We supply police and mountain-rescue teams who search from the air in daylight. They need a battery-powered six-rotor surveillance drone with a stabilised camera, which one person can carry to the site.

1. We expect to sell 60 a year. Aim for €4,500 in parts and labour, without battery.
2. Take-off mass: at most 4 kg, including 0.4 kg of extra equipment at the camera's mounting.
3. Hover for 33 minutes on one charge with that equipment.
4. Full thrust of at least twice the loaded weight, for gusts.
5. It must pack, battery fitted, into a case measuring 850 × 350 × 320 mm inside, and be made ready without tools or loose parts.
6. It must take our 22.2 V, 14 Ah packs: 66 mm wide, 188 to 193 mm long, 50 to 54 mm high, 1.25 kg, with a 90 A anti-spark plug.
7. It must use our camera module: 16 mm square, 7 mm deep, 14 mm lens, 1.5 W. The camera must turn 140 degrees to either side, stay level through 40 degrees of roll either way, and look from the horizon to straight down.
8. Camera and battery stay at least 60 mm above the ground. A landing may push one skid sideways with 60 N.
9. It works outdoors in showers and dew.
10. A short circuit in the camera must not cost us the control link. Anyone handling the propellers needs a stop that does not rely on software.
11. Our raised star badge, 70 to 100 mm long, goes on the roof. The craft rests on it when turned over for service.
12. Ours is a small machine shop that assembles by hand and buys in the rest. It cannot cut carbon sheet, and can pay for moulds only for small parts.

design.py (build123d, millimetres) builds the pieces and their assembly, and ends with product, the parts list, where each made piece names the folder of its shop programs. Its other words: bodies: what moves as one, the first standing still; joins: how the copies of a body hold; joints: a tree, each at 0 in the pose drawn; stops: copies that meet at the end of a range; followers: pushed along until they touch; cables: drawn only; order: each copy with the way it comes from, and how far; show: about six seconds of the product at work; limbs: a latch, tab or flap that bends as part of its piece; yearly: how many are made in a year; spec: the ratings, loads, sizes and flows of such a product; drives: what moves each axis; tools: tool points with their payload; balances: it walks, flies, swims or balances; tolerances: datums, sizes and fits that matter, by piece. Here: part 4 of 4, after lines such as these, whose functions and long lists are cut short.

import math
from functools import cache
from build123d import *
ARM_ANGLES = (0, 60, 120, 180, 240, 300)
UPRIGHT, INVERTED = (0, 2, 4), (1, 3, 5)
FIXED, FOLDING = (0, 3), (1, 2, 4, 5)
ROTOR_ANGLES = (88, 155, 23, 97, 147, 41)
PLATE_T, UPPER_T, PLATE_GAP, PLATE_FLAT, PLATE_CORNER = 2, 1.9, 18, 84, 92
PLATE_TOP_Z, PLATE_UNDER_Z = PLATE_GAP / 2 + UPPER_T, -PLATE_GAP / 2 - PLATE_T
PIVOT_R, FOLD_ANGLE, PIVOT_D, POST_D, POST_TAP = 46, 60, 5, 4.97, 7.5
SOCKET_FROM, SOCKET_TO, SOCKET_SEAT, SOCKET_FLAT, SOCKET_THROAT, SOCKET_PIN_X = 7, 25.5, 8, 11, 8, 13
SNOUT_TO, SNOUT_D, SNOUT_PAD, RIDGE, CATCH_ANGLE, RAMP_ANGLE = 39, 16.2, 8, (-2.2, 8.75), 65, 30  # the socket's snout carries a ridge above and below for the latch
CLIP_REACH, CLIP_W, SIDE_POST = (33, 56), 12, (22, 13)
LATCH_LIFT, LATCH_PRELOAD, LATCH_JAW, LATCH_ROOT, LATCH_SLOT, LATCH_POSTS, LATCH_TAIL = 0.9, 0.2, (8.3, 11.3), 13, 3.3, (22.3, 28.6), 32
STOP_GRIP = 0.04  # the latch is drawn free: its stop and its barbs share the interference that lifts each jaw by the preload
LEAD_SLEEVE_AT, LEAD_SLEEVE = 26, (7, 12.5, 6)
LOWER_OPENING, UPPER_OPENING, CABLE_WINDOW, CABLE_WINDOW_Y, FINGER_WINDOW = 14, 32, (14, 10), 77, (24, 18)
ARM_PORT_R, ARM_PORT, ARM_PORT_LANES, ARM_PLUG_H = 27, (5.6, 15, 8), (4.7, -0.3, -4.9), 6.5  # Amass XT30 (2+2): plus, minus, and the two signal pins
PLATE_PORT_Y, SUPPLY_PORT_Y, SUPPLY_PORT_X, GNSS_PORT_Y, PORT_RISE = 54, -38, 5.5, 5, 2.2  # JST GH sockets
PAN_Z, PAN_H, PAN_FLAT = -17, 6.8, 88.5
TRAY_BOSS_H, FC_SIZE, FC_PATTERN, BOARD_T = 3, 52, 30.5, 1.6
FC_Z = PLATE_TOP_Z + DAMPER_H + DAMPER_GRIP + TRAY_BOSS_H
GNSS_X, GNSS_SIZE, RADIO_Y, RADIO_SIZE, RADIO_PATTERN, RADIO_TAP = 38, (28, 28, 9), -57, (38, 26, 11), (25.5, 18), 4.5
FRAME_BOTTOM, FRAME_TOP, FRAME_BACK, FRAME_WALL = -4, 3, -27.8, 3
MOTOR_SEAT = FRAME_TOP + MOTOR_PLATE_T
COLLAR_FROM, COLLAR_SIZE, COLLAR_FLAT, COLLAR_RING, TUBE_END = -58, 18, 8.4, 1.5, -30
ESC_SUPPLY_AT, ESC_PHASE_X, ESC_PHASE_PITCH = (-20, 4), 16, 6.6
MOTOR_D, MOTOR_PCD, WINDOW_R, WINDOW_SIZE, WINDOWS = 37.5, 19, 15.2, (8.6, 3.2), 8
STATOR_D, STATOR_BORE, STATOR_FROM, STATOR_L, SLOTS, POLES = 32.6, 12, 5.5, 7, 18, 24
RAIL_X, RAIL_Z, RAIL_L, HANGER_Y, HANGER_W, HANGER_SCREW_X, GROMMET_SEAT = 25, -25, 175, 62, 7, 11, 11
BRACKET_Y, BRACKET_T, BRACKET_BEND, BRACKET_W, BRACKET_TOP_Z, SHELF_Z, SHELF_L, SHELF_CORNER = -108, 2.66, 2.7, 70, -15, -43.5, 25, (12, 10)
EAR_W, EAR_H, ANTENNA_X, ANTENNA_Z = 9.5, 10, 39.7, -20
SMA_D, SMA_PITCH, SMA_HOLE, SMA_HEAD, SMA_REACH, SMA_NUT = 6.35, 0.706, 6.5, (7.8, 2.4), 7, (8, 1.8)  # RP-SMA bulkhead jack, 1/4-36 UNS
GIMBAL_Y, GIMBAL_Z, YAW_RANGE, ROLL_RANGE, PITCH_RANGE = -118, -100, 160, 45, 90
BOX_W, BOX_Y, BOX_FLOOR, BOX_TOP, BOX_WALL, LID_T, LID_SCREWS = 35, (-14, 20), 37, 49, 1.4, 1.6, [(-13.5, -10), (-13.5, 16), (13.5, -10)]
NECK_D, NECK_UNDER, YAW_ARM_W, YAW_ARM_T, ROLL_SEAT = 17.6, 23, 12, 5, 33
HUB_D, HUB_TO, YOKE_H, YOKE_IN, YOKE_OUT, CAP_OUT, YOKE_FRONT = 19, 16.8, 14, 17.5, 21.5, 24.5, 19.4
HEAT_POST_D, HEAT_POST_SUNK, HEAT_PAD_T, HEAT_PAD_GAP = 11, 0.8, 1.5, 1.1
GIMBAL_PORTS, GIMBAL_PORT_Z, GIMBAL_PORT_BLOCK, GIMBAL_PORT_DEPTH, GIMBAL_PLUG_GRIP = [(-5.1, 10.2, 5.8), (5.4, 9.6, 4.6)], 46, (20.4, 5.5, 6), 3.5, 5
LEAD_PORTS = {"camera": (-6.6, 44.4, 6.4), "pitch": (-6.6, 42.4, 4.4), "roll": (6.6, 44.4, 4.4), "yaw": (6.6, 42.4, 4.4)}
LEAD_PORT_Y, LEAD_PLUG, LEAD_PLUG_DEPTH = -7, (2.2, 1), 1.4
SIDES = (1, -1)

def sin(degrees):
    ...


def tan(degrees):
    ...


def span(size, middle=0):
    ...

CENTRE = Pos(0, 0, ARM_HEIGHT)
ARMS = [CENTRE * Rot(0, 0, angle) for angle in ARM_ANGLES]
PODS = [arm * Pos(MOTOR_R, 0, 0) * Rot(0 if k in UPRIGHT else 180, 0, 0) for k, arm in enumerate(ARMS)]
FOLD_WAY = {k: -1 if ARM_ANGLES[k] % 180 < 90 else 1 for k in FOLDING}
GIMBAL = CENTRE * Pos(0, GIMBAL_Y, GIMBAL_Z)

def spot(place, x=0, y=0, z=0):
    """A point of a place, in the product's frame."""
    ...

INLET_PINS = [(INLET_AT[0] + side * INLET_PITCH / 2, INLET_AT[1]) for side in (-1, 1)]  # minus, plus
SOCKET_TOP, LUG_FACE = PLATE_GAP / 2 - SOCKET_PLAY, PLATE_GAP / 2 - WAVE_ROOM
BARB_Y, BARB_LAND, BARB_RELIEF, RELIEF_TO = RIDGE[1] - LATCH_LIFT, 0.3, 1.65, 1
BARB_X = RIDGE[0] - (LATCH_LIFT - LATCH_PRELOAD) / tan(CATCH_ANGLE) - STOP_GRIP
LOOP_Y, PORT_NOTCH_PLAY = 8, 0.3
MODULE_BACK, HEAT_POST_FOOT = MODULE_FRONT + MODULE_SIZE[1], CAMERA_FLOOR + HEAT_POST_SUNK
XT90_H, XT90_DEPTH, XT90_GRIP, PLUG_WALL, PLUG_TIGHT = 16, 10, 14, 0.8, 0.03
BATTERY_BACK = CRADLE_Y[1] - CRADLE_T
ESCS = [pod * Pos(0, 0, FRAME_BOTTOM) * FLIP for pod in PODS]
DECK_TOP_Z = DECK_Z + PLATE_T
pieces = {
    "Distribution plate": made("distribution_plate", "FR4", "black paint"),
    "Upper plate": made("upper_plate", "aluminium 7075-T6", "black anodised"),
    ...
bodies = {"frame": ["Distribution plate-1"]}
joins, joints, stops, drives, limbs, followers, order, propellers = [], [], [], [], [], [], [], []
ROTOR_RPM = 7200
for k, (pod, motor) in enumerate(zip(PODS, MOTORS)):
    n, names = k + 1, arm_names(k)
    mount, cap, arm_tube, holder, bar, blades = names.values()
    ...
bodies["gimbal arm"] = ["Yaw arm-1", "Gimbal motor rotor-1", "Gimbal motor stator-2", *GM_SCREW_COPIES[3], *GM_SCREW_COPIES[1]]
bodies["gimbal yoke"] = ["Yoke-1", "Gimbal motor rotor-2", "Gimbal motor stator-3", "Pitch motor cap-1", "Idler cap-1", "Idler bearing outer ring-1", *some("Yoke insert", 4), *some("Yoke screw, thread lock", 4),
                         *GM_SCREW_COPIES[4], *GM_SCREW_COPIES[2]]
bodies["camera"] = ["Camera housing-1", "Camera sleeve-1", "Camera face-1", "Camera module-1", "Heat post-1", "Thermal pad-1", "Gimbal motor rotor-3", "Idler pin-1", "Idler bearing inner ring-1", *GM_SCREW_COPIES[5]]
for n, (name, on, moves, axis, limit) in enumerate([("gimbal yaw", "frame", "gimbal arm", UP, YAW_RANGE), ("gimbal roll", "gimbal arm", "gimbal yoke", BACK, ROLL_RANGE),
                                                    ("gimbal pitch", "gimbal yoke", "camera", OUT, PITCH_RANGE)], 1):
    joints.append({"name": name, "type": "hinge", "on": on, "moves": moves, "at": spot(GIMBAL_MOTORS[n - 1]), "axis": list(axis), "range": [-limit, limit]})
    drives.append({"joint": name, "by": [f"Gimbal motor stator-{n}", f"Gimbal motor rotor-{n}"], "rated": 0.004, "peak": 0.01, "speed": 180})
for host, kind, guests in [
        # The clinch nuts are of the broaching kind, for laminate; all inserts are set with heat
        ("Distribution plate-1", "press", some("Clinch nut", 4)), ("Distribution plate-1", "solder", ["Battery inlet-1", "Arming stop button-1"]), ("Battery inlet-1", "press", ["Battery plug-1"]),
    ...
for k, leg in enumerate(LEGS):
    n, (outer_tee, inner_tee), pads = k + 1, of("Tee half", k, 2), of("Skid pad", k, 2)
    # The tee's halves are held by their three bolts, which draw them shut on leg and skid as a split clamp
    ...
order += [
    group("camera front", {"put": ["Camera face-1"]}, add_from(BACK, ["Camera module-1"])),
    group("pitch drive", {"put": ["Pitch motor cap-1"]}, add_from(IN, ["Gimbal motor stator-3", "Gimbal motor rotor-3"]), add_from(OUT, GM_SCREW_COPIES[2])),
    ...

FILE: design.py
# Supply rails
#   22.2 V, 73 A peak: battery, 10 AWG leads, XT90-S plug (90 A, with its pre-charge contact), shunts and surge clamp on the distribution plate;
#     12 A to each speed controller by an XT30 (2+2) plug (15 A) and two 18 AWG leads.
#   12 V, 0.55 A: fused converter on the distribution plate; by one lead to the radio, and to nothing else.
#   12 V, 1 A: the gimbal's own fused, current-limited converter on the distribution plate; by two cores and two returns of the gimbal's lead to the gimbal controller.
#   5 V, 1 A: fused converter on the distribution plate; by the harness to the flight controller, and on by the receiver's lead.
#   5 V, 0.3 A: regulator on the gimbal controller; to the camera by two 34 AWG wires on two ways each, a loop of 0.3 ohm that leaves it 4.9 V.
# Motors, sensors and the stop button
#   Rotors 1 to 6: each from the three-phase bridge in its pod by three phase leads; they are sensorless and brake on their windings.
#     Throttle: flight controller, harness, distribution plate, one core of the white two-core lead in the arm.
#   Gimbal commands and the aircraft's heading: a serial port of the flight controller, harness, distribution plate, two cores of the gimbal's lead, gimbal controller.
#   Gimbal motors: from the gimbal controller's bridges, each by a twist of three 36 AWG phase wires; its encoder by another (supply, ground, angle), on one plug.
#   Camera and its inertial sensor: two bundles, each of one supply wire and four 42 AWG micro-coaxes (a clock pair, two video pairs, two wires of the sensor bus), on one plug.
# 22 conductors pass the yaw shaft, after a service loop in the base.
#     Their plugs are threaded one after the other, the camera's first. The gimbal's lead and the video lead unplug at the back of the base.
#   Gyro, accelerometer and barometer are on the flight controller; receiver and compass, and the radio, reach its serial ports by their leads.
#   Battery volts and amperes: divider and shunt amplifier on the distribution plate, harness, flight controller.
#   Arming stop button: on the distribution plate. Pressed in, its two poles ground the stop line. By the white lead's other core this shuts down the gate supply
#     of all six bridges, and it switches off the converter of gimbal and camera. The flight controller only reads the line, through a diode. A broken lead or a bouncing contact
#     stops nothing in flight. The button is worked with the rotors at rest; turning rotors are stopped by the radio's kill command.
RED, WHITE, DARK = "red rubber", "white plastic", "black rubber"
BEND_RATIO = 3.1


def run(body, place, *corners):
    return [(body, Vector(spot(place, *corner))) for corner in corners]


def cable(d, finish, corners):
    """Straight runs from corner to corner, bent round each corner."""
    points = [point for _, point in corners]
    headings = [(b - a).normalized() for a, b in zip(points, points[1:])]
    through = [(corners[0][0], points[0], headings[0])]
    for (body, corner), before, after in zip(corners[1:], headings, headings[1:]):
        reach = max(BEND_RATIO * d * tan(before.get_angle(after) / 2), d / 2)
        through += [(body, corner - before * reach, before), (body, corner + after * reach, after)]
    through.append((corners[-1][0], points[-1], headings[-1]))
    spaced = [station for station, following in zip(through, through[1:]) if (following[1] - station[1]).length > d / 4] + through[-1:]
    return {"d": d, "finish": finish, "through": [[body, [round(v, 3) for v in point], [round(v, 3) for v in heading]] for body, point, heading in spaced]}


cables = []
for k, (arm, pod, esc) in enumerate(zip(ARMS, PODS, ESCS)):
    body, inside = (f"arm {k + 1}", FOLD_WAY[k]) if k in FOLDING else ("frame", 1)
    # The leads pass the pivot post and the root's dowel one above the other, on the side that the arm folds to
    for lane, y, d, finish in zip((1, -1, 0), ARM_PORT_LANES, (2.2, 2.2, 1.6), (RED, DARK, WHITE)):
        level, mouth = 2.3 * lane, ARM_PORT_R + ARM_PORT[0] / 2
        cables.append(cable(d, finish, run("frame", arm, (mouth, y, 2.3), (mouth + 2.8, y, 2.3), (PIVOT_R - 2, inside * (4.9 if k in FOLDING else 2.6), level))
                            + run(body, arm, (PIVOT_R + SOCKET_PIN_X + 1, inside * 2.6, level), (PIVOT_R + LEAD_SLEEVE_AT - 3, inside * 0.6, level))
                            + run(body, esc, (TUBE_END + 4.5, lane * 2.6, FRAME_BOTTOM), (ESC_SUPPLY_AT[0], lane * ESC_SUPPLY_AT[1], 0))))
    for lane in (-1, 0, 1):
        cables.append(cable(1.5, DARK, run(body, pod, (WINDOW_R, 2 * lane, MOTOR_SEAT + STATOR_FROM), (WINDOW_R, 2 * lane, FRAME_TOP), (ESC_PHASE_X, lane * ESC_PHASE_PITCH, FRAME_BOTTOM))))

PLUG_Z = PLATE_UNDER_Z - XT90_H - XT90_GRIP
for (x, y), z, finish in zip(INLET_PINS, (-58, -64), (DARK, RED)):
    cables.append(cable(5, finish, run("frame", CENTRE, (x, y, PLUG_Z), (x, y, z), (43, 70, z), (43, BATTERY_BACK + 18, z), (8, BATTERY_BACK + 18, z), (8, BATTERY_BACK, z))))

PLATE_PORT_Z, FC_PORT_Z, FC_EDGE = -PLATE_GAP / 2 + PORT_RISE, FC_Z + BOARD_T + PORT_RISE, FC_SIZE / 2
RADIO_FRONT, RADIO_BACK = span(RADIO_SIZE[1], RADIO_Y)
RADIO_PORT_Z, GNSS_PORT_Z, UNDER_PAN = PLATE_TOP_Z + 6, DECK_TOP_Z + 4, PAN_Z - 2.5
WINDOW_Y, WINDOW_LANE, OVER_BRACKET, BEHIND_GIMBAL = -CABLE_WINDOW_Y, 4.6, BRACKET_TOP_Z + 9.3, BOX_Y[1] + GIMBAL_PLUG_GRIP


def over_converter(x):
    """From a socket at the front of the distribution plate, up over the gimbal's converter."""
    return (x, SUPPLY_PORT_Y, PLATE_PORT_Z), (x, SUPPLY_PORT_Y - 4, PLATE_PORT_Z), (x, SUPPLY_PORT_Y - 14, 0)


def to_gimbal(port, lane):
    """Over the bracket, down its right side, and in a slack bow round to the back of the gimbal's base."""
    x, bow = GIMBAL_PORTS[port][0], BEHIND_GIMBAL + 9 + lane
    return (run("frame", CENTRE, (31 + lane, -85 + lane, UNDER_PAN), (34 + lane, BRACKET_Y - 6, OVER_BRACKET), (BRACKET_W / 2 + 1.6 + lane, BRACKET_Y - 6, SHELF_Z + 4))
            + run("frame", GIMBAL, (BRACKET_W / 2 + 1.6 + lane, 6, GIMBAL_PORT_Z - 8), (27 + lane, bow, GIMBAL_PORT_Z - 4), (x, bow, GIMBAL_PORT_Z), (x, BEHIND_GIMBAL, GIMBAL_PORT_Z)))


cables += [
    cable(3.2, DARK, run("frame", CENTRE, (0, PLATE_PORT_Y, PLATE_PORT_Z), (0, -WINDOW_Y, PLATE_PORT_Z), (0, -WINDOW_Y, FC_PORT_Z), (0, FC_EDGE, FC_PORT_Z))),  # harness
    cable(2, RED, run("frame", CENTRE, *over_converter(-SUPPLY_PORT_X), (-WINDOW_LANE, WINDOW_Y - 2, 0), (-WINDOW_LANE, WINDOW_Y - 2, RADIO_PORT_Z), (-WINDOW_LANE, RADIO_FRONT, RADIO_PORT_Z))),  # radio's supply
    cable(1.6, DARK, run("frame", CENTRE, (0, -FC_EDGE, FC_PORT_Z), (0, -FC_EDGE - 4, FC_PORT_Z), (0, RADIO_BACK + 4, RADIO_PORT_Z), (0, RADIO_BACK, RADIO_PORT_Z))),  # radio's data
    cable(2, DARK, run("frame", CENTRE, (-FC_EDGE, GNSS_PORT_Y, FC_PORT_Z), (-FC_EDGE - 9, GNSS_PORT_Y, FC_PORT_Z), (-FC_EDGE - 9, GNSS_PORT_Y, GNSS_PORT_Z),
                       (GNSS_X - GNSS_SIZE[0] / 2, GNSS_PORT_Y, GNSS_PORT_Z))),  # receiver
    cable(2.4, DARK, run("frame", CENTRE, (0, RADIO_FRONT, RADIO_PORT_Z), (0, WINDOW_Y - 2.5, RADIO_PORT_Z), (0, WINDOW_Y - 2.5, UNDER_PAN)) + to_gimbal(1, 0)),  # video lead
    cable(2.6, DARK, run("frame", CENTRE, *over_converter(SUPPLY_PORT_X), (WINDOW_LANE, WINDOW_Y, 0), (WINDOW_LANE, WINDOW_Y, RAIL_Z - 2), (RAIL_X - 3, WINDOW_Y - 3, UNDER_PAN))
          + to_gimbal(0, 2.8)),  # gimbal's supply and commands
]
for side in SIDES:
    x, head_y = side * 2, BRACKET_Y - SMA_HEAD[1] / 2
    cables.append(cable(1.4, DARK, run("frame", CENTRE, (x, RADIO_FRONT, RADIO_PORT_Z), (x, WINDOW_Y + 2, RADIO_PORT_Z), (x, WINDOW_Y + 2, UNDER_PAN), (side * ANTENNA_X, WINDOW_Y - 2, UNDER_PAN),
                                       (side * ANTENNA_X, BRACKET_Y + 17, BRACKET_TOP_Z + 4), (side * ANTENNA_X, head_y, BRACKET_TOP_Z + 4), (side * ANTENNA_X, head_y, ANTENNA_Z + SMA_HEAD[0] / 2))))  # antenna

GROOVE_Z, GROOVE_Y = NECK_UNDER + 1.3, ROLL_SEAT + YAW_ARM_T - 1.3
LEAD_FROM = LEAD_PORT_Y + LEAD_PLUG[0] - LEAD_PLUG_DEPTH


def in_roll_shaft(lane, y):
    """The row of leads lies aslant in the shaft, halfway between the arm's groove and the yoke's."""
    return lane * sin(45), y, lane * sin(45)


def to_roll_motor(lead, lane, row=0, on_plug=None):
    """From its plug round the service loop, down the yaw motor's shaft, along the arm's groove and through its knee. The second row lies above the first."""
    x, z, _ = LEAD_PORTS[lead]
    start, far = x - (on_plug or lane), LOOP_Y - lane * math.copysign(1, x)
    return (run("frame", GIMBAL, (start, LEAD_FROM, z), (start, far, z - row), (lane, far, z - row), (lane, row, z - row))
            + run("gimbal arm", GIMBAL, (lane, row, GROOVE_Z + row), (lane, 28 + row / 2, GROOVE_Z + row), (lane, GROOVE_Y + row, 18 + row / 2)))


def to_pitch_motor(lead, lane):
    """On through the roll motor's shaft and along the yoke's right arm."""
    return (to_roll_motor(lead, lane) + run("gimbal arm", GIMBAL, in_roll_shaft(lane, GROOVE_Y))
            + run("gimbal yoke", GIMBAL, in_roll_shaft(lane, YOKE_FRONT + 1.1), (14.8, YOKE_FRONT + 1.1, lane), (YOKE_OUT + 1.2, 11, lane), (YOKE_OUT + 1.2, 0, lane)))


MOTOR_TWIST, CAMERA_BUNDLE = 0.6, 0.8  # three wires of 0.28, and four micro-coaxes of 0.26 with a wire of 0.38
YAW_X, YAW_Z, _ = LEAD_PORTS["yaw"]
BESIDE_POST = HEAT_POST_D / 2 + 1.5
for side in SIDES:  # phases and encoder of each motor; the camera's two bundles
    motor_lane, camera_lane, outer_lane, second_row = side * MOTOR_TWIST / 2, side * CAMERA_BUNDLE / 2, side * (CAMERA_BUNDLE + MOTOR_TWIST / 2), (CAMERA_BUNDLE + MOTOR_TWIST) / 2
    across, low = motor_lane + 0.6, YAW_Z - 0.8 + motor_lane
    cables += [
        cable(MOTOR_TWIST, DARK, run("frame", GIMBAL, (YAW_X + motor_lane, LEAD_FROM, YAW_Z), (YAW_X + motor_lane, LOOP_Y - motor_lane, YAW_Z), (2 * YAW_X - motor_lane, LOOP_Y - motor_lane, YAW_Z),
                                     (2 * YAW_X - motor_lane, -second_row, low), (-motor_lane, -second_row, low), (-motor_lane, -second_row, BOX_FLOOR))),  # yaw motor
        cable(MOTOR_TWIST, DARK, to_roll_motor("roll", motor_lane, second_row, side * LEAD_PORTS["roll"][2] / 4)
              + run("gimbal arm", GIMBAL, (across, GROOVE_Y + second_row, motor_lane - 0.6), (across, ROLL_SEAT, motor_lane - 0.6))),  # roll motor
        cable(MOTOR_TWIST, DARK, to_pitch_motor("pitch", outer_lane) + run("gimbal yoke", GIMBAL, (YOKE_OUT - 1, 0, outer_lane))),  # pitch motor
        cable(CAMERA_BUNDLE, DARK, to_pitch_motor("camera", camera_lane) + run("camera", GIMBAL, (BESIDE_POST, 0, camera_lane), (BESIDE_POST, MODULE_BACK, camera_lane))),  # camera
    ]


def spin(turns, parked=False):
    """Parked, the blades lie along their arms."""
    return {f"rotor {k + 1}": 360 * turns + parked * (ARM_ANGLES[k] - ROTOR_ANGLES[k]) * (1 if k in UPRIGHT else -1) for k in range(6)}


def held_close(datums, faces):
    """Faces that one finish pass cuts from one zero."""
    return {"datums": datums, "features": [{"at": [round(v, 3) for v in face], "place": FINISH_BAND} for face in faces]}


FINISH_BAND, ON_FLANK, IN_LATCH = 0.04, LATCH_LIFT / 2, CLIP_REACH[0]
tolerances = {name: held_close([[SOCKET_PIN_X + 5, 0, -PLATE_GAP / 2], [IN_LATCH, hand * SNOUT_D / 2, 0]],
                               [(SOCKET_PIN_X, 0, SOCKET_TOP), *((IN_LATCH, hand * (RIDGE[0] - ON_FLANK / tan(CATCH_ANGLE)), side * (RIDGE[1] - ON_FLANK)) for side in SIDES)])
              for name, hand in zip(("Root socket", "Mirrored root socket"), SIDES)}
tolerances["Arm latch"] = held_close([[LATCH_TAIL - 1, -PLATE_GAP / 2, 1], [SNOUT_D / 2 - STOP_GRIP, 0, CLIP_W / 2]],
                                     [(BARB_X + ON_FLANK / tan(CATCH_ANGLE), side * (BARB_Y + ON_FLANK), CLIP_W / 2) for side in SIDES])

product = {
    "name": "Hexacopter surveillance drone",
    "yearly": 60,
    "pieces": pieces,
    "bodies": bodies,
    "joins": joins,
    "joints": joints,
    "stops": stops,
    "limbs": limbs,
    "followers": followers,
    "drives": drives,
    "tools": [{"on": "Camera bracket-1", "at": spot(CENTRE, 0, GIMBAL_Y, SHELF_Z), "payload_kg": 0.4}],
    "balances": True,
    "tolerances": tolerances,
    "cables": cables,
    "order": order,
    "show": [{"move": {**spin(2), "gimbal pitch": 35}, "seconds": 1.2, "steady": True},
             {"move": {**spin(5), "gimbal yaw": 85, "gimbal roll": 20}, "seconds": 1.4, "steady": True},
             {"move": {**spin(9), "gimbal yaw": -85, "gimbal roll": -20, "gimbal pitch": 80}, "seconds": 1.8, "steady": True},
             {"move": {**spin(11, parked=True), "gimbal yaw": 0, "gimbal roll": 0, "gimbal pitch": 0}, "seconds": 1.2, "steady": True},
             {"move": {f"fold {k + 1}": FOLD_ANGLE for k in FOLDING}, "seconds": 1},
             {"move": {f"fold {k + 1}": 0 for k in FOLDING}, "seconds": 1}],
    "spec": {"grams": 3200, "volts": 22.2, "watts": 480, "run_hours": 0.55, "use": "drone, outdoor", "rpm": ROTOR_RPM},
}
